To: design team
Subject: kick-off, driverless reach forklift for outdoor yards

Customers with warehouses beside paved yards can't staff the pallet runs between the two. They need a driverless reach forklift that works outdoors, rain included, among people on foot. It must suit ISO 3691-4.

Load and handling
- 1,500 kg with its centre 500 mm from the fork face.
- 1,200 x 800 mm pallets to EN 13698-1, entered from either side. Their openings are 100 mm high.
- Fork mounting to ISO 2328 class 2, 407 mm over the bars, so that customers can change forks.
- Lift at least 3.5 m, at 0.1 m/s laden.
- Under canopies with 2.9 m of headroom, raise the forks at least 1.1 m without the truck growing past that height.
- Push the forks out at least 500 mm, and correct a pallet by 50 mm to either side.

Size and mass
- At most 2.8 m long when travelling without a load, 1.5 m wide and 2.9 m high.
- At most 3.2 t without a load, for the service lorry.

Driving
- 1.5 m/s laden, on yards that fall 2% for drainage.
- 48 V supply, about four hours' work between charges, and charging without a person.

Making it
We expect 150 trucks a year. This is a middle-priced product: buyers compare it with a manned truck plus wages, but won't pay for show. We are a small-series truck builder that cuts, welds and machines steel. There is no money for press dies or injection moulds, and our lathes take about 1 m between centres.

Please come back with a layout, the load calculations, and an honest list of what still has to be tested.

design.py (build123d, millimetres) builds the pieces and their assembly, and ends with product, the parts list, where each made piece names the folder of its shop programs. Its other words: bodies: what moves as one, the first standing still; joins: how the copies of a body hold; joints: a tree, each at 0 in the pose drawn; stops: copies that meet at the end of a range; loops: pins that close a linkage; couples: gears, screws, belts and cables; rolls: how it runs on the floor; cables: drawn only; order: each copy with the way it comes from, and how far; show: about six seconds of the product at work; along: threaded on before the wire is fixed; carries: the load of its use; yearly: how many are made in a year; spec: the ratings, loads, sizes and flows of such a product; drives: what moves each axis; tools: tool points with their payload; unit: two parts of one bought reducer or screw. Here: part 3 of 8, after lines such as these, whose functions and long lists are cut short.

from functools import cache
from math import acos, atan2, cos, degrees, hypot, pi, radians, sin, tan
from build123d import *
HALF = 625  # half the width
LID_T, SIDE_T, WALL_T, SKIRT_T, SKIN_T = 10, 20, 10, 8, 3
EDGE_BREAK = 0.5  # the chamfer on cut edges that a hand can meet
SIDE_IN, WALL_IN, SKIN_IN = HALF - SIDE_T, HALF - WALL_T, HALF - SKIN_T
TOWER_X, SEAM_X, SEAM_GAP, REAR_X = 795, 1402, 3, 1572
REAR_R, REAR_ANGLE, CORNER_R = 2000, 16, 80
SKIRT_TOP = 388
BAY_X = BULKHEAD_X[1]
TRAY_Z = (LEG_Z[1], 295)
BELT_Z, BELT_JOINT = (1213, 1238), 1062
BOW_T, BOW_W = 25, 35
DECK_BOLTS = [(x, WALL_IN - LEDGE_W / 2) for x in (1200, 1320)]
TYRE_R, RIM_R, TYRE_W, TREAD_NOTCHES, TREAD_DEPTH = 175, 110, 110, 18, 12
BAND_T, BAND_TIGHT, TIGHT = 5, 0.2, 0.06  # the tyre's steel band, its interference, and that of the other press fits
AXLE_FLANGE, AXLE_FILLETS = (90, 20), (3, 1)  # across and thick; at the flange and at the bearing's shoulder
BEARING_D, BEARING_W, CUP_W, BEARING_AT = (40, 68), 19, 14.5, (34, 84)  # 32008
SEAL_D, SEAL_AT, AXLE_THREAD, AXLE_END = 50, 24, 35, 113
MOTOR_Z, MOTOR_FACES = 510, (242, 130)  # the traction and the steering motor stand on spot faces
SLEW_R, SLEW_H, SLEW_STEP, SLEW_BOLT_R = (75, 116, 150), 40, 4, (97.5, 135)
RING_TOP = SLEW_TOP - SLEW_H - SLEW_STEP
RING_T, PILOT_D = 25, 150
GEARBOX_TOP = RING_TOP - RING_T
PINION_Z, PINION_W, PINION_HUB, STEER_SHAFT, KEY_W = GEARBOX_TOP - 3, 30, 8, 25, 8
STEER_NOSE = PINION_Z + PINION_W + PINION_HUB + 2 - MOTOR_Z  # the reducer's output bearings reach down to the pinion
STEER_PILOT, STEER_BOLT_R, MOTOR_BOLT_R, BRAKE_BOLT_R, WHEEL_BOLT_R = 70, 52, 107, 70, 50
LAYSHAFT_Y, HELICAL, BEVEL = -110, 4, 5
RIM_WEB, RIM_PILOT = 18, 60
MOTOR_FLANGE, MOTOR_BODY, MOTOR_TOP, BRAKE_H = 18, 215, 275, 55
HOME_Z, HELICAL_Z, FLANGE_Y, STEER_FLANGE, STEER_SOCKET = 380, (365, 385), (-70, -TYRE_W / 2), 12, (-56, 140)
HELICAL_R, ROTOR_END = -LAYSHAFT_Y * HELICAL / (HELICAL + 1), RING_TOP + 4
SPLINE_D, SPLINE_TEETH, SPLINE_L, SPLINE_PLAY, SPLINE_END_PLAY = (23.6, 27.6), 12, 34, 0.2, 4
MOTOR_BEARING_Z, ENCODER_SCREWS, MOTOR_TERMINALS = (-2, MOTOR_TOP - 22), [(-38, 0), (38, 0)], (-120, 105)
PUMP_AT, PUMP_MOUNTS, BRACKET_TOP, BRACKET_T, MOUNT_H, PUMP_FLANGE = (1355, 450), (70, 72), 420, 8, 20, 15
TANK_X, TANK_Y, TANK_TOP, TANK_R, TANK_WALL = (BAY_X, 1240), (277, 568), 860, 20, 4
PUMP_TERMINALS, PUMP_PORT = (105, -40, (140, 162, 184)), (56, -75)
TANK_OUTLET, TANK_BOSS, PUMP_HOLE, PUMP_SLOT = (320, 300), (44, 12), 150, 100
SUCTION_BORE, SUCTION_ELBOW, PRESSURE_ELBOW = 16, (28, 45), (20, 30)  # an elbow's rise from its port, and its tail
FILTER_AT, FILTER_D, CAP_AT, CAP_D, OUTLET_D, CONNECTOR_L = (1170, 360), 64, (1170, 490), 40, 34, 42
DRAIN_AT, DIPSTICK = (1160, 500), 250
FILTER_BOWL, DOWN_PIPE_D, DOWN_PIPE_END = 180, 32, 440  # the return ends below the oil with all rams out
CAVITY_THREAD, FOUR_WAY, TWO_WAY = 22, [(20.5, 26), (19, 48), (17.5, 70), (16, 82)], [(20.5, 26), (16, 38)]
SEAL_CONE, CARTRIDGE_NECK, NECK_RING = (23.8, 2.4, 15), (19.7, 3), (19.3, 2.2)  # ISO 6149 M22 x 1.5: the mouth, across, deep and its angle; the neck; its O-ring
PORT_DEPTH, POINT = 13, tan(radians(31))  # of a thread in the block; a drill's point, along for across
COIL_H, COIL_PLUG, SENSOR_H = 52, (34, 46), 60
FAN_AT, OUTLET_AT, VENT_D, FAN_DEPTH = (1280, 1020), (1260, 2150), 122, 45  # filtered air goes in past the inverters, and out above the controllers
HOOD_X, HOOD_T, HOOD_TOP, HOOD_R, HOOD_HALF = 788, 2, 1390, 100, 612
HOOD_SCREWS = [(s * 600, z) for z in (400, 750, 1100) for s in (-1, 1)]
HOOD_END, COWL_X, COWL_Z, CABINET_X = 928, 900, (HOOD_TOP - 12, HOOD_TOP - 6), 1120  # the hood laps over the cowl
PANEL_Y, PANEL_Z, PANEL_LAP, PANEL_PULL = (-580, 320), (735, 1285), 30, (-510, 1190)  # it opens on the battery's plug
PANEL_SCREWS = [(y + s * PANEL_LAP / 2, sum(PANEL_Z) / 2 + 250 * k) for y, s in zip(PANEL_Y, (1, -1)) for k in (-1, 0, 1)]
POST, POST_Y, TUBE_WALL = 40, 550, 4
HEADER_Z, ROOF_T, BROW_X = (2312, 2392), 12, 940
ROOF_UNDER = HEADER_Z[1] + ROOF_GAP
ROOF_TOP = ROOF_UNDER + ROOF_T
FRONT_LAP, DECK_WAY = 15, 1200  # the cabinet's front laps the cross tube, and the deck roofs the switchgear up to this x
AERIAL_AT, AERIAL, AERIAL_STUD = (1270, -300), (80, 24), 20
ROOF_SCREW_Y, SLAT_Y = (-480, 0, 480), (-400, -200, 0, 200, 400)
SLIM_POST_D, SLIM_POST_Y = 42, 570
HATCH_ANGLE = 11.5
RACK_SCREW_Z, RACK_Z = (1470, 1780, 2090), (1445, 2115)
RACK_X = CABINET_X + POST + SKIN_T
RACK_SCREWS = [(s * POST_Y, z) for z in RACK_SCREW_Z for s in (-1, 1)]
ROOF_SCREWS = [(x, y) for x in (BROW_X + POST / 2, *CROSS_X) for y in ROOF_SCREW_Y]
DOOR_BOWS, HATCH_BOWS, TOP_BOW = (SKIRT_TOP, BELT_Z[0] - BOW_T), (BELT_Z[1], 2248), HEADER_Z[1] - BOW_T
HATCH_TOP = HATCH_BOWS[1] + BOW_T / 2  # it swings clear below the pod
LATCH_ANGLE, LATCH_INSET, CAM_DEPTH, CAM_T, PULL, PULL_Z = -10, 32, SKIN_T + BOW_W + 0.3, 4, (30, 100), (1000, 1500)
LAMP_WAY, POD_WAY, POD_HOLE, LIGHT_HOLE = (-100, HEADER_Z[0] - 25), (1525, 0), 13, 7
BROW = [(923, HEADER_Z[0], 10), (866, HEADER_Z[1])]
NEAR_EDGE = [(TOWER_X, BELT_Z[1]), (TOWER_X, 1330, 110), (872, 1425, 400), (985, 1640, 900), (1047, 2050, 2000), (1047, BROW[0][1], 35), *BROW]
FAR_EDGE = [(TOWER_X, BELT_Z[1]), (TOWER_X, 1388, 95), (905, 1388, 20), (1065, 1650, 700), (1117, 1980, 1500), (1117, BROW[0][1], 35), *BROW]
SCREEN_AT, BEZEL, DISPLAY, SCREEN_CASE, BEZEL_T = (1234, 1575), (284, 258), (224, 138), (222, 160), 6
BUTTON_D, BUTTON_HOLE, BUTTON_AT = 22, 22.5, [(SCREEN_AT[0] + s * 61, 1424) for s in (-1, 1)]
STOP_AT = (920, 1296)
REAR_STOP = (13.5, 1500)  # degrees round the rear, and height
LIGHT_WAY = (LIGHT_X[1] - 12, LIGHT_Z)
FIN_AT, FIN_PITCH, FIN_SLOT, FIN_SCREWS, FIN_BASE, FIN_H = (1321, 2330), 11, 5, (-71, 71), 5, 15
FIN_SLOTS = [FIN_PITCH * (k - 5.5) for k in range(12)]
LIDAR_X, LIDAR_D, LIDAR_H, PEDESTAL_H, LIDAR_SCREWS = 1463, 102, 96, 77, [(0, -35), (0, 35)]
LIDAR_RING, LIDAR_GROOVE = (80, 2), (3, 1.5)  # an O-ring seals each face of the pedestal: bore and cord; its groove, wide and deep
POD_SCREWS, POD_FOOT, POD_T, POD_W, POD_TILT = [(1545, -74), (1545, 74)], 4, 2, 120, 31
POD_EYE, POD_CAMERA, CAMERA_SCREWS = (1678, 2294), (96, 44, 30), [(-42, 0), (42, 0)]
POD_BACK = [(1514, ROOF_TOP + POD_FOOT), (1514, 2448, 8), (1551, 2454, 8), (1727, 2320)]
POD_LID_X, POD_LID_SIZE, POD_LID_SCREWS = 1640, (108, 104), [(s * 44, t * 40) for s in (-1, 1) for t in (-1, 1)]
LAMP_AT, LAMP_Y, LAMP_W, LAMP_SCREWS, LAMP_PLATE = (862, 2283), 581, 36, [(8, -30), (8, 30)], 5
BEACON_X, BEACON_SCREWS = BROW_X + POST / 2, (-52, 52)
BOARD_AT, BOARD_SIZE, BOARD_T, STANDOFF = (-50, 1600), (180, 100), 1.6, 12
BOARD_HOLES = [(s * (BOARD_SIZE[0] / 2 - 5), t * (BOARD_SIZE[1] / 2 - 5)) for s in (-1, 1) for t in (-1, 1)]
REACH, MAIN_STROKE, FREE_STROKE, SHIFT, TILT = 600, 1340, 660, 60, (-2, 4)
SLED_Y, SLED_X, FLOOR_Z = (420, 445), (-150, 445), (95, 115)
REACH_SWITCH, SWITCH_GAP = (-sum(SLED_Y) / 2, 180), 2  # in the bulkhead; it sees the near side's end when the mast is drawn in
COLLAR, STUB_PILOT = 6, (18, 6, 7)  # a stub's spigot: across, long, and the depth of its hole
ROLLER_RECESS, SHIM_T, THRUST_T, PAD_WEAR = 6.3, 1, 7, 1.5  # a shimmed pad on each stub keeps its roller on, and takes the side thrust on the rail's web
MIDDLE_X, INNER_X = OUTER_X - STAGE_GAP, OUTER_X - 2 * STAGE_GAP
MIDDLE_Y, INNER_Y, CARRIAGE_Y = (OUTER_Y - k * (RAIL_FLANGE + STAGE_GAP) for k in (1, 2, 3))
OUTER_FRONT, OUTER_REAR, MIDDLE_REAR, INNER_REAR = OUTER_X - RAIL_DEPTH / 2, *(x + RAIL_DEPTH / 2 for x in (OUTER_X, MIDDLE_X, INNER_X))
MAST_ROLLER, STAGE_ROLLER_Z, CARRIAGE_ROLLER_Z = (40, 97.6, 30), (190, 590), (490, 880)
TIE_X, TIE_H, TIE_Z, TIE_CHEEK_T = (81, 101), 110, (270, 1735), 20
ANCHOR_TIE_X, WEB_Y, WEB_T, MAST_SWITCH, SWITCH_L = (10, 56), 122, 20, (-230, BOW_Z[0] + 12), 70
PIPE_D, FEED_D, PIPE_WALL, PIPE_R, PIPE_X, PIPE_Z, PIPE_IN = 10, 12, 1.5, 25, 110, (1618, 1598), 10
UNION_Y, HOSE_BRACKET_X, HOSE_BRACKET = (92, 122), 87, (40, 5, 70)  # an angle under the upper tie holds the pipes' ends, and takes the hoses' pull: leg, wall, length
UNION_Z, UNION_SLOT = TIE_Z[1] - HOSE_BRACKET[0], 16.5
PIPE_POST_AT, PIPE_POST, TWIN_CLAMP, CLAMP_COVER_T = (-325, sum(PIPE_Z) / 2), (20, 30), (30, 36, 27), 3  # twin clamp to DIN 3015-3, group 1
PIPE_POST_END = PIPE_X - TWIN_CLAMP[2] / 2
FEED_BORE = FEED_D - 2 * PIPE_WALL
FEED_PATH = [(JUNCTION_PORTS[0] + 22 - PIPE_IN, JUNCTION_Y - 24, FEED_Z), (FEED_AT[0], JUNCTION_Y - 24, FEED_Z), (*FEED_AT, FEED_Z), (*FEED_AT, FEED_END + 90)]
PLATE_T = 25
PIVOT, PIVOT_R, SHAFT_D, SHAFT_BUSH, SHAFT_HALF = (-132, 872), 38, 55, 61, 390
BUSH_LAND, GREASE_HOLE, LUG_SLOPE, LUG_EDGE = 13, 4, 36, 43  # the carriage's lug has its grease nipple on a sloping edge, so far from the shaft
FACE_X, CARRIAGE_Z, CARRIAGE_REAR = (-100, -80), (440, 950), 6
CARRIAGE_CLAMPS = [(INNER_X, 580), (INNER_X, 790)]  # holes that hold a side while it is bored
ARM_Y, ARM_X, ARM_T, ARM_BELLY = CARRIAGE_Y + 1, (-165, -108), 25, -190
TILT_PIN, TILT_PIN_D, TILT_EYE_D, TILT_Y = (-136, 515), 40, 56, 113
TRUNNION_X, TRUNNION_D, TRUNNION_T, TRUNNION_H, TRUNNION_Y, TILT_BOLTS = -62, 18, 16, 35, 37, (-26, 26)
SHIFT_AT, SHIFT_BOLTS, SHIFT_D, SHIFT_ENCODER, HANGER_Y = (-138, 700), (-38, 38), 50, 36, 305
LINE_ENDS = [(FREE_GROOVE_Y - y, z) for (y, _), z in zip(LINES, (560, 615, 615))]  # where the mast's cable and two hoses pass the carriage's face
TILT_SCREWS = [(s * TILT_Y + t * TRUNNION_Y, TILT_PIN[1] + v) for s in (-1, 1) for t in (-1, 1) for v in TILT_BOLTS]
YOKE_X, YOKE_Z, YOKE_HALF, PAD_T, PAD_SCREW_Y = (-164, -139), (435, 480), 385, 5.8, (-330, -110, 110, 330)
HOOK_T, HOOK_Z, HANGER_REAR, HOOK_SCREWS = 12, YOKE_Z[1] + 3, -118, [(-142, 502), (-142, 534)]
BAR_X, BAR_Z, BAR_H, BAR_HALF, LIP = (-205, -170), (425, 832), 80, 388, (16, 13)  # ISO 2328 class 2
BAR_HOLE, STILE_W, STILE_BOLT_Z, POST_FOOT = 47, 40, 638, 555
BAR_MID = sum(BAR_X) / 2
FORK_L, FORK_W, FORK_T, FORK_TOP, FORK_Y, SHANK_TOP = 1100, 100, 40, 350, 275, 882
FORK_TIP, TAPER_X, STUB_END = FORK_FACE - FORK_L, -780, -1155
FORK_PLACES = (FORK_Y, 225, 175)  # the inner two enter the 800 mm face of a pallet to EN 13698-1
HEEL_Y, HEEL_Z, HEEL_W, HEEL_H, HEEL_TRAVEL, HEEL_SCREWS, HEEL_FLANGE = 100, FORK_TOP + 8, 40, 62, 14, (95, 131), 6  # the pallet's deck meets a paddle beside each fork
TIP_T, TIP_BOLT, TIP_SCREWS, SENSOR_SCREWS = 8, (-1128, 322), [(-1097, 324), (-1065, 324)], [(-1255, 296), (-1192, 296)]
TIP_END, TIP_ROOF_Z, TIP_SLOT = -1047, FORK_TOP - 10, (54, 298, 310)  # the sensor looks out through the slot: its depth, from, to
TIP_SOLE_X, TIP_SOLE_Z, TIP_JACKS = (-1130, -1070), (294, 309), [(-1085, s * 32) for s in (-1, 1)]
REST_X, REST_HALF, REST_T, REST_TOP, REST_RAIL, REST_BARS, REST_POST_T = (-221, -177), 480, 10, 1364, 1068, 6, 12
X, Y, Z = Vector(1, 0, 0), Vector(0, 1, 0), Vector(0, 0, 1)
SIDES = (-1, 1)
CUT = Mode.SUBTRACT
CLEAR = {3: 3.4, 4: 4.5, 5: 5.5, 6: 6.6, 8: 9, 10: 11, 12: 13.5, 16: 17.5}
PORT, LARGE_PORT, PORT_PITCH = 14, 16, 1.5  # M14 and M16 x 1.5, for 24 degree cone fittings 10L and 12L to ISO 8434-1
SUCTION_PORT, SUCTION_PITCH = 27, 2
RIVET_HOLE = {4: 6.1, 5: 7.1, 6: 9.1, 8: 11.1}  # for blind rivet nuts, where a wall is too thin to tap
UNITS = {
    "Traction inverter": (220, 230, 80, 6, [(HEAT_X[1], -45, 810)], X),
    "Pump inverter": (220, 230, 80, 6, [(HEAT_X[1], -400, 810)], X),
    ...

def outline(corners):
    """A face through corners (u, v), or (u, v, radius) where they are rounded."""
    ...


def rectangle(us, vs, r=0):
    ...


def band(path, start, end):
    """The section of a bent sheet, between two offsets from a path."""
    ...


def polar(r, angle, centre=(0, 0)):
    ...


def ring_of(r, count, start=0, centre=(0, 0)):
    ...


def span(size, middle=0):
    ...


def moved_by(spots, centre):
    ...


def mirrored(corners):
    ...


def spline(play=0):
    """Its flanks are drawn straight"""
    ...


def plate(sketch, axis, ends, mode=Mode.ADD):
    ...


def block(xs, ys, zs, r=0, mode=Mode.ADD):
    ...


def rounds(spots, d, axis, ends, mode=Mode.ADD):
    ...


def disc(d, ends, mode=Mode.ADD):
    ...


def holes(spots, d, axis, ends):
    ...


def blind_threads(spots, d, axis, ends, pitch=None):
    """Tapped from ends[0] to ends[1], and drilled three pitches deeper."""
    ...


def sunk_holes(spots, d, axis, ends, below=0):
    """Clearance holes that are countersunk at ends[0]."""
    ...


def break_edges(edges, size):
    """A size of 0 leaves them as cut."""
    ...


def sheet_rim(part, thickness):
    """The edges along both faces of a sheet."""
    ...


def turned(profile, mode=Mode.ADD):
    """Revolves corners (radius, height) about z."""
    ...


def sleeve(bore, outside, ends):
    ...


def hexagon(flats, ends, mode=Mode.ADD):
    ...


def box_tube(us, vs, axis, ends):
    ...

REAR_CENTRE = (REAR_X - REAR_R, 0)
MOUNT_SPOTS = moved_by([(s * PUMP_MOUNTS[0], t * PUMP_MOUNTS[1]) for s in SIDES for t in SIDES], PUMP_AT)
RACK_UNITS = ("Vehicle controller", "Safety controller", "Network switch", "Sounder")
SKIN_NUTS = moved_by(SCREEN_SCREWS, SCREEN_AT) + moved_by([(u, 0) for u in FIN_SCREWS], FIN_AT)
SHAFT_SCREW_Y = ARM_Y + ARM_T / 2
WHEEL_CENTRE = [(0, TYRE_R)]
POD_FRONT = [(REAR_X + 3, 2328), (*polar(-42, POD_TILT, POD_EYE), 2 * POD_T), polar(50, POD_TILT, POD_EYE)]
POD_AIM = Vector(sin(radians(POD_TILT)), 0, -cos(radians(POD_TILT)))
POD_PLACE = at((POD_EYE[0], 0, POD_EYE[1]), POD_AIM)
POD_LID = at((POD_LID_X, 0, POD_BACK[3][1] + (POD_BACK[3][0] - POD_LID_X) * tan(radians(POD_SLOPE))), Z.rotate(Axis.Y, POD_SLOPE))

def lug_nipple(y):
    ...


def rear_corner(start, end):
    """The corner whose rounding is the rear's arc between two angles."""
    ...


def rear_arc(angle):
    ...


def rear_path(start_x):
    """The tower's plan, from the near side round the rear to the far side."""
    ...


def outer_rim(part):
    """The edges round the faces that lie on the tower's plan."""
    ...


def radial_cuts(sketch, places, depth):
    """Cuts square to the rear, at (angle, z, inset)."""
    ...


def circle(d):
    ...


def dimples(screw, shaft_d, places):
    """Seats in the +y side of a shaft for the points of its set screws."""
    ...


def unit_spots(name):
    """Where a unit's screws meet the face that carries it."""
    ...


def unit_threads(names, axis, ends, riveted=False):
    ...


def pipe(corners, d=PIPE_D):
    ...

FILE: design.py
def make_hose_bracket():
    with BuildPart() as p:
        leg, wall, length = HOSE_BRACKET
        plate(band([(HOSE_BRACKET_X, TIE_Z[1]), (HOSE_BRACKET_X, UNION_Z), (HOSE_BRACKET_X + leg, UNION_Z)], 0, wall), Y, span(length, sum(UNION_Y) / 2))
        for y in UNION_Y:  # open slots, so that the unions slide in with their pipes on
            holes([(PIPE_X, y)], UNION_SLOT, Z, (UNION_Z, UNION_Z + wall))
            block((PIPE_X, HOSE_BRACKET_X + leg), span(UNION_SLOT, y), (UNION_Z, UNION_Z + wall), mode=CUT)
    return p.part


def make_pipe_post():
    with BuildPart() as p:
        block((OUTER_REAR, PIPE_POST_END), *map(span, PIPE_POST, PIPE_POST_AT))
        blind_threads([PIPE_POST_AT], 6, X, (PIPE_POST_END, PIPE_POST_END - 14))
    return p.part


def make_feed_pipe():
    return pipe(FEED_PATH, FEED_D)


# Fork carriage, tilt yoke and fork frame


def make_carriage_side(edge_break=EDGE_BREAK):
    with BuildPart() as p:
        front, (x, z), slope = PIVOT[0] - PIVOT_R, polar(LUG_EDGE, 90 + LUG_SLOPE, PIVOT), tan(radians(LUG_SLOPE))
        plate(outline([(FACE_X[0], CARRIAGE_Z[0]), (CARRIAGE_REAR, CARRIAGE_Z[0], 15), (CARRIAGE_REAR, CARRIAGE_Z[1], 15), (x + (CARRIAGE_Z[1] - z) / slope, CARRIAGE_Z[1], 10),
                       (front, z - (x - front) * slope, 18), (front, PIVOT[1] - 22, 36), (FACE_X[0], 775, 30)]), Y, (0, PLATE_T))
        break_edges(p.edges().filter_by(Plane.XZ), edge_break)
        holes([PIVOT], SHAFT_BUSH, Y, (0, PLATE_T))
        holes([(INNER_X, z) for z in CARRIAGE_ROLLER_Z], STUB_PILOT[0], Y, (0, PLATE_T))
        holes(CARRIAGE_CLAMPS, CLEAR[8], Y, (0, PLATE_T))
        extrude(lug_nipple(PLATE_T / 2) * circle(6), amount=-LUG_EDGE, mode=CUT)
    return p.part


def make_carriage_face(edge_break=EDGE_BREAK):
    with BuildPart() as p:
        block(FACE_X, span(2 * (CARRIAGE_Y - PLATE_T)), CARRIAGE_Z)
        break_edges(p.edges().filter_by(Axis.Y), edge_break)
        plate(rectangle((-125, 50), (675, 820), 25), X, FACE_X, CUT)
        holes([(s * TILT_Y, TILT_PIN[1]) for s in SIDES], TILT_EYE_D + 5, X, FACE_X)
        holes(TILT_SCREWS, 8, X, FACE_X)
        holes(LINE_ENDS[:1], 13, X, FACE_X)
        plate(rectangle((-122, -48), (586, 648), 10), X, FACE_X, CUT)
        unit_threads(["Lift encoder", "Selector valve", "Counterbalance valve", "Carriage node"], X, FACE_X)
    return p.part


def make_trunnion_block():
    with BuildPart() as p:
        xs, ys = (FACE_X[1], FACE_X[1] + TRUNNION_H), span(TRUNNION_T)
        plate(rectangle(xs, span(2 * TILT_BOLTS[1] + 20)), Y, ys)
        holes([(TRUNNION_X, 0)], TRUNNION_D + 0.05, Y, ys)
        holes([(0, v) for v in TILT_BOLTS], CLEAR[8], X, xs)
    return p.part


def make_shaft_bush():
    """Bell-mouthed, so that it follows the shaft's slope under load; a groove round its land takes the grease."""
    with BuildPart() as p:
        bore, outside, land, groove = SHAFT_D / 2 + 0.06, (SHAFT_BUSH + TIGHT) / 2, span(BUSH_LAND, PLATE_T / 2), span(GREASE_HOLE, PLATE_T / 2)
        turned([(bore + 0.4, 0), (outside - 1, 0), (outside, 1), (outside, PLATE_T), (bore + 0.4, PLATE_T), (bore, land[1]), (bore, groove[1]), (bore + 0.8, groove[1]), (bore + 0.8, groove[0]),
                (bore, groove[0]), (bore, land[0])])
        holes([(0, PLATE_T / 2)], GREASE_HOLE - 0.5, Y, (0, SHAFT_BUSH))
    return p.part


def make_cross_shaft():
    """The yoke tilts with it, and the fork frame slides along it."""
    with BuildPart() as p:
        disc(SHAFT_D, span(2 * SHAFT_HALF))
        chamfer(p.edges().filter_by(GeomType.CIRCLE), 1)
        dimples(10, SHAFT_D, span(2 * SHAFT_SCREW_Y))
    return p.part


def make_yoke_arm(edge_break=EDGE_BREAK):
    """Its heel bears on the back of the yoke's bar. Its belly carries the load past the tilt pin, and the side shift's thrust past the rod's hole."""
    with BuildPart() as p:
        ys, (front, rear), top = (0, ARM_T), span(2 * PIVOT_R, PIVOT[0]), PIVOT[1] + PIVOT_R
        over_bar, under_bar = BAR_Z[0] + BAR_H + 2, BAR_Z[1] - BAR_H - 2
        heel = [(YOKE_X[1], YOKE_Z[1]), (YOKE_X[1], YOKE_Z[0]), (ARM_X[1], YOKE_Z[0], 12)]
        eye = [(rear, top, PIVOT_R - 6), (front, top, 20), (front, BAR_Z[1] + 15, 30), (ARM_X[0], BAR_Z[1], 30)]
        belly = [(ARM_X[0], under_bar, 12), (ARM_BELLY, under_bar - 15, 20), (ARM_BELLY, over_bar + 14, 15), (ARM_X[0] - 3, over_bar, 6), (ARM_X[0] - 3, YOKE_Z[1])]
        plate(outline([*heel, *eye, *belly]), Y, ys)
        break_edges(p.edges().filter_by(Plane.XZ), edge_break)
        holes([PIVOT], SHAFT_D + 0.05, Y, ys)
        holes([TILT_PIN], TILT_PIN_D + 0.05, Y, ys)
        holes([SHIFT_AT], 26, Y, ys)
        holes(moved_by([(0, v) for v in SHIFT_BOLTS], SHIFT_AT), CLEAR[8], Y, ys)
        unit_threads(["Inclinometer"], Y, ys)
        holes([(PIVOT[0], ARM_T / 2)], 10, Z, (PIVOT[1], PIVOT[1] + PIVOT_R))
    return p.part


def make_yoke_bar():
    with BuildPart() as p:
        block(YOKE_X, span(2 * YOKE_HALF), YOKE_Z)
        blind_threads([(y, sum(YOKE_Z) / 2) for y in PAD_SCREW_Y], 6, X, (YOKE_X[0], YOKE_X[0] + 14))
    return p.part


def make_slide_pad():
    with BuildPart() as p:
        xs = (YOKE_X[0] - PAD_T, YOKE_X[0])
        block(xs, span(2 * YOKE_HALF - 10), (YOKE_Z[0] + 4, YOKE_Z[1] - 2))
        sunk_holes([(y, sum(YOKE_Z) / 2) for y in PAD_SCREW_Y], 6, X, xs, below=PAD_WEAR)
    return p.part


def make_tilt_pin():
    """Clamped between the yoke's arms; the rods' lined eyes turn on it."""
    with BuildPart() as p:
        half = ARM_Y + ARM_T - 0.1
        disc(TILT_PIN_D, span(2 * half))
        chamfer(p.edges().filter_by(GeomType.CIRCLE), 1)
        for s in SIDES:
            blind_threads([(0, 0)], 12, Z, (s * half, s * (half - 26)))
    return p.part


def make_hook_bar(edge_break=EDGE_BREAK):
    """Drawn as the upper bar, its lip's top on z = 0; turned over, it is the lower one."""
    with BuildPart() as p:
        block(BAR_X, span(2 * BAR_HALF), (-BAR_H, 0))
        block((BAR_X[0] + LIP[0], BAR_X[1]), span(2 * BAR_HALF), (-LIP[1], 0), mode=CUT)
        break_edges(p.edges().filter_by(Plane.XZ), edge_break)
        holes([(s * y, -BAR_HOLE) for s in SIDES for y in FORK_PLACES], 12, X, BAR_X)
        chamfer(p.edges().filter_by(GeomType.CIRCLE).group_by(Axis.X)[0], EDGE_BREAK)  # countersunk, as the spare holes lie open
        blind_threads([(y, -BAR_HOLE) for y, _ in unit_spots("Pallet camera")], 6, X, (BAR_X[0], BAR_X[0] + 16))
        blind_threads([(s * HEEL_Y, BAR_Z[0] - HEEL_Z - v) for s in SIDES for v in HEEL_SCREWS], 6, X, (BAR_X[0], BAR_X[0] + 14))
        for s in SIDES:
            blind_threads([(BAR_MID, -BAR_HOLE)], 12, Y, (s * BAR_HALF, s * (BAR_HALF - 24)))
    return p.part


def make_stile():
    with BuildPart() as p:
        block(BAR_X, (0, STILE_W), (BAR_Z[0] + BAR_H, BAR_Z[1] - BAR_H))
        holes([(BAR_MID, STILE_BOLT_Z)], 12, Y, (0, STILE_W))
    return p.part


def make_hanger():
    """Rides on the cross shaft."""
    with BuildPart() as p:
        ys, front, rear, top = span(PLATE_T), BAR_X[1], PIVOT[0] + PIVOT_R, PIVOT[1] + PIVOT_R
        plate(outline([(front, HOOK_Z), (HANGER_REAR, HOOK_Z), (HANGER_REAR, 790, 80), (rear, 835, 60), (rear, top, PIVOT_R - 6), (front, top, 20)]), Y, ys)
        holes([PIVOT], SHAFT_BUSH, Y, ys)
        holes([SHIFT_AT], CLEAR[10], Y, ys)
        holes(HOOK_SCREWS, 10, Y, ys)
        holes([(PIVOT[0], 0)], 6, Z, (PIVOT[1], top))
    return p.part


def make_lower_hook():
    """Reaches behind the yoke's bar, so that the fork frame can't swing away from it."""
    with BuildPart() as p:
        front, throat, low, top = BAR_X[1] + 8, YOKE_X[1] + 1, YOKE_Z[0] + 5, HOOK_SCREWS[1][1] + 20
        plate(outline([(front, HOOK_Z), (throat, HOOK_Z, 2), (throat, low), (HANGER_REAR, low, 8), (HANGER_REAR, top, 8), (front, top, 8)]), Y, span(HOOK_T))
        holes(HOOK_SCREWS, CLEAR[10], Y, span(HOOK_T))
    return p.part


def tip_cheek(outer_face):
    with BuildPart() as p:
        ys, (deep, low, high) = (0, TIP_T), TIP_SLOT
        slot = [(FORK_TIP, high), (FORK_TIP + deep, high, 5), (FORK_TIP + deep, low, 5), (FORK_TIP + 22, low), (FORK_TIP, 284)]
        plate(outline([(TIP_END, FORK_TOP), (FORK_TIP + 18, FORK_TOP), (FORK_TIP, 338), *slot, (FORK_TIP, 278), (-1275, 278), (-1265, 283),
                       (-1170, 283), (-1160, 292), (TIP_SOLE_X[1], 292), (TIP_END, 308)]), Y, ys)
        for spots, d in (([TIP_BOLT], 10), (TIP_SCREWS, 6), (SENSOR_SCREWS, 5)):
            sunk_holes(spots, d, Y, ys[::-outer_face])
    return p.part


def make_near_tip_cheek():
    return tip_cheek(-1)


def make_far_tip_cheek():
    return tip_cheek(1)


def make_tip_roof():
    with BuildPart() as p:
        block((FORK_TIP + 18, TIP_END), span(FORK_W), (TIP_ROOF_Z, FORK_TOP))
    return p.part


def make_tip_sole():
    with BuildPart() as p:
        block(TIP_SOLE_X, span(FORK_W), TIP_SOLE_Z)
        holes(TIP_JACKS, 12, Z, TIP_SOLE_Z)
    return p.part


def rest_post(outer_face):
    with BuildPart() as p:
        ys = (0, REST_POST_T)
        plate(rectangle((-238, BAR_X[1] - 1), (POST_FOOT, BAR_Z[1]), 5), Y, ys)
        sunk_holes([(BAR_MID, BAR_Z[1] - BAR_HOLE), (BAR_MID, STILE_BOLT_Z)], 12, Y, ys[::-outer_face])
    return p.part


def make_near_rest_post():
    return rest_post(-1)


def make_far_rest_post():
    return rest_post(1)


def make_rest_side(edge_break=EDGE_BREAK):
    with BuildPart() as p:
        inside, outside = -BAR_HALF - REST_POST_T / 2, REST_T / 2 - REST_HALF
        path = [(inside, BAR_Z[1]), (inside, 900, 20), (outside, 995, 20), (outside, REST_TOP - REST_T)]
        plate(band(path, -REST_T / 2, REST_T / 2), X, span(REST_X[1] - REST_X[0]))
        break_edges([e for e in sheet_rim(p.part, REST_T) if abs(e.center().X) > 1], edge_break)
    return p.part


def make_rest_top(edge_break=EDGE_BREAK):
    with BuildPart() as p:
        block(REST_X, span(2 * REST_HALF), (REST_TOP - REST_T, REST_TOP))
        break_edges(p.edges().filter_by(Plane.XZ), edge_break)
    return p.part


def make_rest_rail():
    with BuildPart() as p:
        block(REST_X, span(2 * (REST_HALF - REST_T)), (REST_RAIL, REST_RAIL + REST_T))
    return p.part


def make_rest_bar():
    with BuildPart() as p:
        block(REST_X, span(REST_T), (REST_RAIL + REST_T, REST_TOP - REST_T))
    return p.part


# Tower and covers


def make_deck(edge_break=EDGE_BREAK):
    """Its edges show as the belt between the upper and lower covers."""
    with BuildPart() as p:
        block((BELT_JOINT + SEAM_GAP / 2, SEAM_X), span(2 * HALF), BELT_Z)
        break_edges(p.edges().filter_by(Plane.XZ), edge_break)
        block((DECK_WAY, SEAM_X - POST), span(2 * POST_Y - 2 * POST), BELT_Z, 25, CUT)
        holes(DECK_BOLTS + mirrored(DECK_BOLTS), CLEAR[12], Z, BELT_Z)
    return p.part


def make_belt_bar():
    with BuildPart() as p:
        block((TOWER_X, BELT_JOINT - SEAM_GAP / 2), (0, WALL_T), BELT_Z)
    return p.part

def make_belt_bow(edge_break=EDGE_BREAK):
    with BuildPart() as p:
        plate(band(rear_path(SEAM_X + SEAM_GAP), 0, BOW_W), Z, BELT_Z)
        break_edges(outer_rim(p.part), edge_break)
    return p.part


def make_tower_post():
    with BuildPart() as p:
        box_tube(span(POST), span(POST), Z, (BELT_Z[1], HEADER_Z[0]))
        holes([(0, z) for z in RACK_SCREW_Z], RIVET_HOLE[6], X, (0, POST / 2))
    return p.part


def make_header():
    with BuildPart() as p:
        box_tube(span(POST), HEADER_Z, X, (BROW_X + POST, SEAM_X))
        holes([LIGHT_WAY], LIGHT_HOLE, Y, span(POST))
        holes(moved_by([(u, 0) for u in FIN_SCREWS], FIN_AT), RIVET_HOLE[5], Y, (-POST / 2, 0))
    return p.part


def roof_tube(half_length):
    box_tube(span(POST), HEADER_Z, Y, span(2 * half_length))
    holes([(0, y) for y in ROOF_SCREW_Y], RIVET_HOLE[8], Z, (HEADER_Z[1] - TUBE_WALL, HEADER_Z[1]))


def make_cross_tube():
    with BuildPart() as p:
        roof_tube(SKIN_IN - POST)
    return p.part


def make_brow_tube():
    with BuildPart() as p:
        roof_tube(SKIN_IN)
        holes([(0, y) for y in BEACON_SCREWS], RIVET_HOLE[6], Z, (HEADER_Z[0], HEADER_Z[0] + TUBE_WALL))
    return p.part


def make_roof_slat():
    with BuildPart() as p:
        block((BROW_X + POST, CABINET_X), span(REST_T), (HEADER_Z[0] + FRONT_LAP + 5, HEADER_Z[1] - 10))
    return p.part


def make_cowl():
    with BuildPart() as p:
        block((COWL_X, CABINET_X), span(2 * SKIN_IN), COWL_Z)
    return p.part


def make_slim_post():
    with BuildPart() as p:
        sleeve(SLIM_POST_D - 6, SLIM_POST_D, (COWL_Z[1], HEADER_Z[0]))
    return p.part


def lamp_plate(*lower_edge):
    with BuildPart() as p:
        plate(outline([(BROW_X, HEADER_Z[0]), (BROW_X, 2372), (880, 2372, 6), (852, 2330, 10), (852, 2232, 10), *lower_edge]), Y, (0, LAMP_PLATE))
        holes(moved_by(LAMP_SCREWS, LAMP_AT), CLEAR[5], Y, (0, LAMP_PLATE))
    return p.part


def make_near_lamp_plate():
    return lamp_plate((880, 2228, 10), (918, 2290, 20))


def make_far_lamp_plate():
    return lamp_plate((882, 2232, 10), (882, HEADER_Z[0], 10))


def skin(p, s, edge, edge_break):
    """A side of the upper tower, wrapped round its rear corner."""
    path = [*rear_path(TOWER_X)[:2], rear_corner(-REAR_ANGLE, -HATCH_ANGLE), polar(REAR_R, -HATCH_ANGLE, REAR_CENTRE)]
    plate(band(mirrored(path) if s > 0 else path, 0, -s * SKIN_T), Z, (BELT_Z[1], HEADER_Z[1]))
    ys = (s * HALF, s * SKIN_IN)
    plate(outline([*edge, (TOWER_X - 10, HEADER_Z[1]), (TOWER_X - 10, BELT_Z[1])]), Y, ys, CUT)
    break_edges(sheet_rim(p.part, SKIN_T), edge_break)
    holes([STOP_AT], BUTTON_HOLE, Y, ys)
    holes([LIGHT_WAY], LIGHT_HOLE, Y, ys)
    return ys


def make_near_skin(edge_break=EDGE_BREAK):
    with BuildPart() as p:
        ys = skin(p, -1, NEAR_EDGE, edge_break)
        plate(rectangle(span(SCREEN_CASE[0] + 2, SCREEN_AT[0]), span(SCREEN_CASE[1] + 2, SCREEN_AT[1]), 3), Y, ys, CUT)
        holes(SKIN_NUTS, RIVET_HOLE[5], Y, ys)
        holes(BUTTON_AT, BUTTON_HOLE, Y, ys)
    return p.part


def make_far_skin(edge_break=EDGE_BREAK):
    with BuildPart() as p:
        ys = skin(p, 1, FAR_EDGE, edge_break)
        holes([OUTLET_AT], VENT_D, Y, ys)
        unit_threads(["Outlet filter"], Y, ys, riveted=True)
        radial_cuts(circle(BUTTON_HOLE), [(*REAR_STOP, 0)], SKIN_T + 1)
    return p.part


def latch_heights(bows):
    return bows[0] + BOW_T + LATCH_INSET, bows[1] - LATCH_INSET


def rear_cover(path, zs, bows, pull_z, edge_break):
    """A hinged cover with two latches and a pull"""
    with BuildPart() as p:
        plate(band(path, 0, SKIN_T), Z, zs)
        break_edges(sheet_rim(p.part, SKIN_T), edge_break)
        radial_cuts(circle(BUTTON_HOLE), [(LATCH_ANGLE, z, 0) for z in latch_heights(bows)], SKIN_T + 1)
        radial_cuts(rectangle(*map(span, PULL), 4), [(LATCH_ANGLE, pull_z, 0)], SKIN_T + 1)
    return p.part


def make_rear_door(edge_break=EDGE_BREAK):
    return rear_cover(rear_path(SEAM_X + SEAM_GAP), (SKIRT_TOP + 2, BELT_Z[0] - 2), DOOR_BOWS, PULL_Z[0], edge_break)


def make_rear_hatch(edge_break=EDGE_BREAK):
    return rear_cover(rear_arc(HATCH_ANGLE - degrees(SEAM_GAP / REAR_R)), (BELT_Z[1] + 2, HATCH_TOP - 2), HATCH_BOWS, PULL_Z[1], edge_break)


def make_hatch_header(edge_break=EDGE_BREAK):
    with BuildPart() as p:
        plate(band(rear_arc(HATCH_ANGLE - degrees(0.2 / REAR_R)), 0, SKIN_T), Z, (HATCH_TOP, HEADER_Z[1]))
        break_edges(outer_rim(p.part), edge_break)
    return p.part


def make_hood(edge_break=EDGE_BREAK):
    with BuildPart() as p:
        xs = (HOOD_X, HOOD_X + HOOD_T)
        plate(band([(HOOD_X, TRAY_Z[1] + 3), (HOOD_X, HOOD_TOP, HOOD_R), (HOOD_END, HOOD_TOP)], 0, -HOOD_T), Y, span(2 * HOOD_HALF))
        break_edges(sheet_rim(p.part, HOOD_T), edge_break)
        holes(HOOD_SCREWS, CLEAR[6], X, xs)
        plate(rectangle(*((low + PANEL_LAP, high - PANEL_LAP) for low, high in (PANEL_Y, PANEL_Z)), 15), X, xs, CUT)
        holes(PANEL_SCREWS, RIVET_HOLE[5], X, xs)
        unit_threads(["Reach encoder"], X, xs, riveted=True)
        holes([UNITS["Reach encoder"][4][0][1:]], 15, X, xs)
    return p.part


def make_hood_panel(edge_break=EDGE_BREAK):
    with BuildPart() as p:
        xs = (HOOD_X - SKIN_T, HOOD_X)
        plate(rectangle(PANEL_Y, PANEL_Z, 6), X, xs)
        break_edges(p.edges().group_by(Axis.X)[0], edge_break)
        plate(rectangle(*map(span, PULL, PANEL_PULL), 4), X, xs, CUT)
        holes(PANEL_SCREWS, CLEAR[5], X, xs)
    return p.part


def make_cabinet_front():
    with BuildPart() as p:
        xs = (CABINET_X - HOOD_T, CABINET_X)
        half = [(SKIN_IN, COWL_Z[1]), (SKIN_IN, HEADER_Z[0]), (SKIN_IN - POST, HEADER_Z[0], 2 * TUBE_WALL), (SKIN_IN - POST, HEADER_Z[0] + FRONT_LAP)]
        plate(outline(half + [(-y, *rest) for y, *rest in half[::-1]]), X, xs)
        holes([LAMP_WAY], 25, X, xs)
    return p.part


def make_rack_plate():
    with BuildPart() as p:
        xs = (RACK_X - SKIN_T, RACK_X)
        plate(rectangle(span(2 * POST_Y + POST), RACK_Z, 6), X, xs)
        holes(RACK_SCREWS, CLEAR[6], X, xs)
        holes(moved_by(BOARD_HOLES, BOARD_AT), 4.2, X, xs)
        unit_threads(RACK_UNITS, X, xs, riveted=True)
    return p.part


def make_valve_board():
    with BuildPart() as p:
        block(span(BOARD_SIZE[0]), span(BOARD_SIZE[1]), (0, BOARD_T))
        holes(BOARD_HOLES, 3.2, Z, (0, BOARD_T))
    return p.part


def make_roof(edge_break=EDGE_BREAK):
    with BuildPart() as p:
        zs, path = (ROOF_UNDER, ROOF_TOP), rear_path(BROW[1][0])
        plate(outline([(*path[0], 10), *path[1:-1], (*path[-1], 10)]), Z, zs)
        break_edges(p.edges().filter_by(Plane.XY), edge_break)
        sunk_holes(ROOF_SCREWS, 8, Z, zs[::-1])
        holes([(LIDAR_X, 0)], 32, Z, zs)
        holes([AERIAL_AT], BUTTON_HOLE, Z, zs)
        holes([POD_WAY], POD_HOLE, Z, zs)
        holes(moved_by(LIDAR_SCREWS, (LIDAR_X, 0)), CLEAR[6], Z, zs)
        holes(POD_SCREWS, 6, Z, zs)
    return p.part


def make_lidar_pedestal():
    with BuildPart() as p:
        sleeve(50, 90, (0, PEDESTAL_H))
        for z in (0, PEDESTAL_H):
            revolve(Plane.XZ * rectangle(span(LIDAR_GROOVE[0], sum(LIDAR_RING) / 2), span(2 * LIDAR_GROOVE[1], z)), Axis.Z, mode=CUT)
        holes(LIDAR_SCREWS, CLEAR[6], Z, (0, PEDESTAL_H))
    return p.part


def make_pod_foot():
    with BuildPart() as p:
        zs = (ROOF_TOP, ROOF_TOP + POD_FOOT)
        block((POD_BACK[0][0] - 3, POD_SCREWS[0][0] + 20), span(2 * POD_SCREWS[1][1] + 22), zs, 6)
        holes(POD_SCREWS, CLEAR[6], Z, zs)
        holes([POD_WAY], POD_HOLE, Z, zs)
    return p.part


def make_pod_cheek():
    with BuildPart() as p:
        plate(outline([(POD_FRONT[0][0], POD_BACK[0][1]), *POD_FRONT, *POD_BACK[::-1]]), Y, (0, POD_T))
    return p.part


def make_pod_cover():
    with BuildPart() as p:
        plate(band(POD_BACK, 0, -POD_T), Y, span(POD_W - 2 * POD_T))
        openings = [rectangle(span(64), span(76), 8), *(Pos(*spot) * circle(RIVET_HOLE[4]) for spot in POD_LID_SCREWS)]
        extrude([POD_LID * opening for opening in openings], amount=POD_T, dir=-POD_LID.z_axis.direction, mode=CUT)
    return p.part


def make_pod_lid():
    """Opens on the camera's plug."""
    with BuildPart() as p:
        block(*map(span, POD_LID_SIZE), (0, POD_T), 6)
        holes(POD_LID_SCREWS, CLEAR[4], Z, (0, POD_T))
    return p.part


def make_pod_face():
    with BuildPart() as p:
        plate(band(POD_FRONT, 0, POD_T), Y, span(POD_W - 2 * POD_T))
        openings = [rectangle(span(70), span(20), 10), *(Pos(*spot) * circle(CLEAR[4]) for spot in CAMERA_SCREWS)]
        extrude([POD_PLACE * opening for opening in openings], amount=POD_T, dir=-POD_AIM, mode=CUT)
    return p.part


def make_beacon_guard():
    with BuildPart() as p:
        top = HEADER_Z[0]
        plate(band([(BEACON_X - 36, top), (1036, top, 9), (1022, 2217)], 0, -SKIN_T), Y, span(2 * BEACON_SCREWS[1] + 26))
        holes([(BEACON_X, y) for y in BEACON_SCREWS], CLEAR[6], Z, (top - SKIN_T, top))
    return p.part


def make_radio_fins():
    with BuildPart() as p:
        plate(outline([(-79, -15), (79, -15), (79, 15), (20, 15, 4), (20, 36), (-23, 36), (-23, 15, 4), (-79, 15)]), Z, (0, FIN_H))
        plate([rectangle(span(FIN_SLOT, u), (-20, 40)) for u in FIN_SLOTS], Z, (FIN_BASE, FIN_H), CUT)
        holes([(u, 0) for u in FIN_SCREWS], CLEAR[5], Z, (0, FIN_H))
    return p.part


# Bought parts, drawn to their outside sizes


def make_tyre_band():
    with BuildPart() as p:
        sleeve(2 * RIM_R - BAND_TIGHT, 2 * (RIM_R + BAND_T), (0, TYRE_W))
    return p.part


def make_tyre():
    with BuildPart() as p:
        turned([(RIM_R + BAND_T, 0), (TYRE_R, 0, 14), (TYRE_R, TYRE_W, 14), (RIM_R + BAND_T, TYRE_W)])
        notches = [Rot(0, 0, 14 + 360 * k / TREAD_NOTCHES) * outline([(TYRE_R - TREAD_DEPTH, -3), (TYRE_R + 1, -6), (TYRE_R + 1, 6), (TYRE_R - TREAD_DEPTH, 3)]) for k in range(TREAD_NOTCHES)]
        plate(notches, Z, (0, 42), CUT)
        plate(notches, Z, (TYRE_W - 42, TYRE_W), CUT)
    return p.part


def make_bearing_cone():
    with BuildPart() as p:
        turned([(BEARING_D[0] / 2, 0, AXLE_FILLETS[1] + 0.3), (30.5, 0), (27, BEARING_W), (BEARING_D[0] / 2, BEARING_W)])
    return p.part


def make_bearing_cup():
    with BuildPart() as p:
        front = BEARING_W - CUP_W
        turned([(27.03 + 3.5 * CUP_W / BEARING_W, front), (BEARING_D[1] / 2, front), (BEARING_D[1] / 2, BEARING_W), (27.03, BEARING_W)])
    return p.part


def make_hub_seal():
    with BuildPart() as p:
        turned([(SEAL_D / 2 - 0.2, 4), (SEAL_D / 2 + 3, 0), (BEARING_D[1] / 2, 0), (BEARING_D[1] / 2, 8), (SEAL_D / 2 + 3, 8)])
    return p.part


def make_axle_nut():
    with BuildPart() as p:
        sleeve(AXLE_THREAD, 52, (0, 8))
        plate([Rot(0, 0, 90 * k) * rectangle((24, 27), span(5)) for k in range(4)], Z, (0, 8), CUT)
    return p.part


def make_gearbox_case():
    with BuildPart() as p:
        lay, pilot = [(0, LAYSHAFT_Y)], (PILOT_D - 0.06) / 2
        disc(230, (356, GEARBOX_TOP))
        turned([(0, GEARBOX_TOP), (pilot, GEARBOX_TOP), (pilot, RING_TOP + 9), (pilot - 1, RING_TOP + 10), (0, RING_TOP + 10)])  # centres ring gear and slewing bearing
        disc(90, (GEARBOX_TOP, RING_TOP + 34))
        rounds(lay, 196, Z, (356, 400))
        plate(outline([(-60, TYRE_R), (60, TYRE_R), (85, 357), (-85, 357)]), Y, (-165, -72))
        rounds(WHEEL_CENTRE, 210, Y, (-170, -72))
        rounds(WHEEL_CENTRE, 110, Y, (-186, -170))
        holes(lay, 2 * HELICAL_R + 4, Z, (HELICAL_Z[0] - 0.1, HELICAL_Z[1] + 0.1))
        disc(48, (HELICAL_Z[0] - 0.1, HELICAL_Z[1] + 0.1), CUT)
        disc(40.06, (HELICAL_Z[1], RING_TOP + 34), CUT)
        holes(lay, 36.06, Z, (TYRE_R, 393))
        holes(WHEEL_CENTRE, 190, Y, (-150.1, -86))
        holes(WHEEL_CENTRE, RIM_PILOT + 0.06, Y, (-175.1, -72))
        blind_threads(ring_of(SLEW_BOLT_R[0], 8), 10, Z, (GEARBOX_TOP, GEARBOX_TOP - 19))
    return p.part


def make_gearbox_pinion():
    with BuildPart() as p:
        disc(2 * (-LAYSHAFT_Y - HELICAL_R) - 0.5, HELICAL_Z)
        disc(40, (HELICAL_Z[1], RING_TOP + 34))
        plate(spline(SPLINE_PLAY), Z, (ROTOR_END - SPLINE_END_PLAY, RING_TOP + 34), CUT)
    return p.part


def make_gearbox_layshaft():
    with BuildPart() as p:
        turned([(0, TYRE_R + 60), (60 / BEVEL, TYRE_R + 60), (90 / BEVEL, TYRE_R + 90), (18, HELICAL_Z[0]), (HELICAL_R, HELICAL_Z[0]), (HELICAL_R, HELICAL_Z[1]), (18, HELICAL_Z[1]), (18, 392), (0, 392)])
    return p.part


def make_gearbox_output():
    with BuildPart() as p:
        r, mesh = RIM_PILOT / 2, LAYSHAFT_Y - 0.5
        turned([(0, -175), (r, -175), (r, -150), (90, -150), (90, mesh - 90 / BEVEL), (60, mesh - 60 / BEVEL), (r, -130), (r, FLANGE_Y[0]), (65, FLANGE_Y[0]), (65, FLANGE_Y[1]),
                (r - 0.03, FLANGE_Y[1]), (r - 0.03, FLANGE_Y[1] + 12), (0, FLANGE_Y[1] + 12)])
        holes(ring_of(WHEEL_BOLT_R, 6), 12, Z, FLANGE_Y)
    return p.part


def race(r, middle):
    return [(r, middle - 7), (r + 7, middle), (r, middle + 7)]


def make_slewing_inner():
    with BuildPart() as p:
        r = SLEW_R[1] - 0.05
        turned([(SLEW_R[0], 0), (r, 0), *race(r, (SLEW_H + SLEW_STEP) / 2), (r, SLEW_H), (SLEW_R[0], SLEW_H)])
        holes(ring_of(SLEW_BOLT_R[0], 8), CLEAR[10], Z, (0, SLEW_H))
        holes(ring_of(SLEW_BOLT_R[0], 8), 18, Z, (SLEW_H - 12, SLEW_H))
    return p.part


def make_slewing_outer():
    with BuildPart() as p:
        top = SLEW_STEP + SLEW_H
        turned([(SLEW_R[2] - 0.5, top), (SLEW_R[2], top - 0.5), (SLEW_R[2], SLEW_STEP), (SLEW_R[1], SLEW_STEP), *race(SLEW_R[1], top / 2), (SLEW_R[1], top)])
        blind_threads(ring_of(SLEW_BOLT_R[1], 8, 22.5), 10, Z, (top, top - 28))
    return p.part


def vent_slots(r, count, zs, width=9):
    plate([Rot(0, 0, 360 * (k + 0.5) / count) * rectangle((r - 7, r + 2), span(width)) for k in range(count)], Z, zs, CUT)


def make_traction_case():
    with BuildPart() as p:
        turned([(15.05, -8), (PILOT_D / 2 - 0.05, -8), (PILOT_D / 2 - 0.05, 0), (120, 0), (120, MOTOR_FLANGE), (90, MOTOR_FLANGE), (90, MOTOR_BODY), (82, MOTOR_BODY), (82, 14), (31, 14), (31, -2), (15.05, -2)])
        holes(ring_of(MOTOR_BOLT_R, 4, 45), CLEAR[10], Z, (0, MOTOR_FLANGE))
        rounds(ring_of(100, 4), 8, Z, (MOTOR_FLANGE, MOTOR_BODY))  # tie rods
        block((MOTOR_TERMINALS[0], -83), span(90), span(60, MOTOR_TERMINALS[1]), 5)
    return p.part


def make_traction_stator():
    with BuildPart() as p:
        turned([(54, 25), (78, 25, 8), (78, 50), (82, 50), (82, 185), (78, 185), (78, 210, 8), (54, 210), (54, 185), (50.5, 185), (50.5, 50), (54, 50)])
    return p.part


def make_traction_shield():
    with BuildPart() as p:
        turned([(82, MOTOR_BODY), (97, MOTOR_BODY), (94, MOTOR_TOP, 6), (15.05, MOTOR_TOP), (15.05, MOTOR_TOP - 6), (31, MOTOR_TOP - 6), (31, MOTOR_TOP - 22), (82, MOTOR_TOP - 22)])
        rounds(ring_of(100, 4), 22, Z, (MOTOR_BODY, MOTOR_BODY + 14))
        vent_slots(94, 20, (MOTOR_BODY + 16, MOTOR_TOP - 10))
        blind_threads(ring_of(BRAKE_BOLT_R, 3), 6, Z, (MOTOR_TOP, MOTOR_TOP - 14))
    return p.part


def make_motor_bearing():
    with BuildPart() as p:
        sleeve(30.04, 62, (0, 16))
    return p.part


def make_traction_rotor():
    with BuildPart() as p:
        end, top = ROTOR_END - MOTOR_Z, MOTOR_TOP + BRAKE_H
        lower, upper = MOTOR_BEARING_Z[0] + 16.05, MOTOR_BEARING_Z[1] - 0.05
        turned([(0, end + SPLINE_L), (14, end + SPLINE_L), (14, -20), (15, -20), (15, lower), (19, lower), (19, 50), (50, 50), (50, 185), (19, 185), (19, upper), (15, upper), (15, top - 2), (6, top - 2), (6, top + 20), (0, top + 20)])
        plate(spline(), Z, (end, end + SPLINE_L))
    return p.part


def make_brake():
    with BuildPart() as p:
        turned([(15.1, 0), (82, 0), (82, 8), (62, 8), (62, 15), (82, 15), (82, BRAKE_H, 3), (15.1, BRAKE_H)])
        rounds(ring_of(BRAKE_BOLT_R, 3), 12, Z, (8, 15))
        holes(ring_of(BRAKE_BOLT_R, 3), CLEAR[6], Z, (0, BRAKE_H))
        blind_threads(ENCODER_SCREWS, 4, Z, (BRAKE_H, BRAKE_H - 10))
    return p.part


def make_motor_encoder():
    with BuildPart() as p:
        block(span(90), span(24), (0, 3), 8)
        disc(58, (0, 34))
        disc(12.1, (0, 22), CUT)
        holes(ENCODER_SCREWS, CLEAR[4], Z, (0, 3))
        rounds([(0, 20)], 14, Y, (-42, -27))
    return p.part


def make_steering_case():
    with BuildPart() as p:
        block(span(96), span(96), (0, STEER_FLANGE), 10)
        disc(STEER_PILOT - 0.1, (-10, 0))
        disc(STEER_PILOT - 2, (STEER_NOSE, -10))
        disc(82, (STEER_FLANGE, 300))
        for z in (105, 120, 250, 265, 280):
            turned([(38, z), (42, z), (42, z + 7), (38, z + 7)], CUT)
        rounds([(0, STEER_SOCKET[1])], 22, X, (STEER_SOCKET[0], 0))
        disc(STEER_SHAFT + 5.02, (STEER_NOSE, 30), CUT)
        disc(50.1, (29.95, 42.05), CUT)
        holes(ring_of(STEER_BOLT_R, 4, 45), CLEAR[10], Z, (0, STEER_FLANGE))
    return p.part


def make_steering_shaft():
    with BuildPart() as p:
        end, shoulder, r = PINION_Z + 1 - MOTOR_Z, PINION_Z + PINION_W + PINION_HUB - MOTOR_Z, (STEER_SHAFT - 0.04) / 2
        turned([(0, end), (r - 1, end), (r, end + 1), (r, shoulder), (r + 2.5, shoulder), (r + 2.5, 30), (25, 30), (25, 42), (0, 42)])
        block((0, r + 3), span(KEY_W - 0.04), (end + 4, shoulder - 4))
        blind_threads([(0, 0)], 8, Z, (end, end + 19))
    return p.part


def proximity_switch(reach):
    """Its lock nut stands so far behind its face."""
    with BuildPart() as p:
        disc(12, (-reach, 0))
        hexagon(17, (0, 5))
        disc(11, (5, SWITCH_L - reach))
    return p.part


def make_home_switch():
    return proximity_switch(50)


def make_mast_switch():
    return proximity_switch(TIE_X[1] - TIE_X[0])


def make_reach_switch():
    return proximity_switch(BAY_X - SLED_X[1] - REACH - SWITCH_GAP)


def make_pump_motor():
    with BuildPart() as p:
        ears = moved_by(MOUNT_SPOTS, [-v for v in PUMP_AT])
        block(span(2 * PUMP_MOUNTS[0] + 30), span(2 * PUMP_MOUNTS[1] + 30), (0, PUMP_FLANGE), 15)
        disc(170, (PUMP_FLANGE, 260))
        rounds(ring_of(90, 4), 8, Z, (PUMP_FLANGE, 260))
        rounds(ring_of(88, 4), 20, Z, (0, PUMP_FLANGE))
        block((75, PUMP_TERMINALS[0] + 20), span(-2 * PUMP_TERMINALS[1]), span(90, PUMP_TERMINALS[2][1]), 5)
        holes(ears, CLEAR[8], Z, (0, PUMP_FLANGE))
    return p.part


def make_pump_shield():
    with BuildPart() as p:
        turned([(0, 260), (90, 260), (87, 325, 6), (0, 325)])
        rounds(ring_of(88, 4), 20, Z, (260, 274))
        vent_slots(88, 20, (278, 315))
    return p.part


def make_gear_pump():
    with BuildPart() as p:
        disc(120, (-14, 0))
        block(span(84), span(96), (-125, -14), 16)
        for s, port in zip(SIDES, (LARGE_PORT, SUCTION_PORT)):
            rounds([(0, PUMP_PORT[1])], port + 12, X, (0, s * PUMP_PORT[0]))
            holes([(0, PUMP_PORT[1])], port, X, (s * PUMP_PORT[0], s * (PUMP_PORT[0] - PORT_DEPTH)))
    return p.part


def make_rubber_mount():
    with BuildPart() as p:
        disc(30, (0, MOUNT_H))
        disc(8, (-8, 0))
        disc(8, (MOUNT_H - 12, MOUNT_H), CUT)
    return p.part


def barbed(d, wall=TANK_WALL):
    """A neck that snaps into a hole."""
    return [(d / 2 + 0.5, -wall), (d / 2, -wall), (d / 2, 0)]


def make_return_filter():
    with BuildPart() as p:
        turned([(0, -FILTER_BOWL), (FILTER_D / 2 - 4, -FILTER_BOWL), *barbed(FILTER_D), (50, 0), (50, 8), (42, 8), (42, 48), (48, 48), (48, 56), (20, 66), (0, 66)])
        rounds([(0, 28)], 26, Y, (-62, 0))
        sleeve(DOWN_PIPE_D - 4, DOWN_PIPE_D, (-DOWN_PIPE_END, -FILTER_BOWL))
    return p.part


def make_tank_cap():
    with BuildPart() as p:
        turned([(0, -25), (CAP_D / 2 - 2, -25), *barbed(CAP_D), (24, 0), (24, 22), (30, 22), (30, 42, 5), (0, 42)])
        disc(5, (-DIPSTICK, -25))
    return p.part


def make_tank_boss():
    with BuildPart() as p:
        bore, rim, high = SUCTION_PORT / 2, TANK_BOSS[0] / 2, TANK_BOSS[1]
        turned([(bore, -TANK_WALL), (OUTLET_D / 2, -TANK_WALL), (OUTLET_D / 2, 0), (rim, 0), (rim, high), (bore, high)])
    return p.part


def make_tank_connector():
    with BuildPart() as p:
        port_stud(SUCTION_PORT)
        disc(SUCTION_BORE + 4, (8, CONNECTOR_L))
        disc(SUCTION_BORE, (-12, CONNECTOR_L), CUT)
    return p.part


def make_drain_cock():
    with BuildPart() as p:
        port_stud(SUCTION_PORT)
        disc(26, (8, 30))
        disc(14, (30, 50))
    return p.part


def elbow(port, bore, rise, tail):
    """Its tail points along -y."""
    with BuildPart() as p:
        port_stud(port)
        block(span(port + 4), span(port + 4), (8, rise + port / 2 + 2), 3)
        rounds([(0, rise)], bore + 4, Y, (-tail, 0))
        disc(bore, (-12, rise + bore / 2), CUT)
        holes([(0, rise)], bore - 0.2, Y, (-tail, 0))
    return p.part


def make_suction_elbow():
    return elbow(SUCTION_PORT, SUCTION_BORE, *SUCTION_ELBOW)


def make_pressure_elbow():
    return elbow(LARGE_PORT, FEED_BORE, *PRESSURE_ELBOW)


def cartridge(steps):
    """An O-ring lies round its neck. Its other seals, drawn as part of it, lie on the lands; the oil passes round its waists."""
    neck_r, neck_l = CARTRIDGE_NECK[0] / 2, CARTRIDGE_NECK[1]
    corners = [(0, 0), (neck_r, 0), (neck_r, -neck_l), (CAVITY_THREAD / 2, -neck_l), (CAVITY_THREAD / 2, 1 - PORT_DEPTH)]
    for (_, start), (d, _) in zip(steps, steps[1:]):
        corners += [(d / 2 - 3, corners[-1][1]), (d / 2 - 3, -start - 3), (d / 2, -start - 3), (d / 2, -start - 10)]
    turned([*corners, (0, corners[-1][1])])
    hexagon(27, (0, 10))


def o_ring(bore, cord):
    with BuildPart() as p:
        add(Solid.make_torus((bore + cord) / 2, cord / 2))
    return p.part


def make_cartridge_ring():
    return o_ring(*NECK_RING)


def coils(count):
    """Their plugs point along +x."""
    disc(16, (10, 20 + COIL_H * count))
    for k in range(count):
        disc(38, (10 + COIL_H * k, 8 + COIL_H * (k + 1)))
        block((0, COIL_PLUG[0]), span(16), span(20, COIL_PLUG[1] + COIL_H * k))
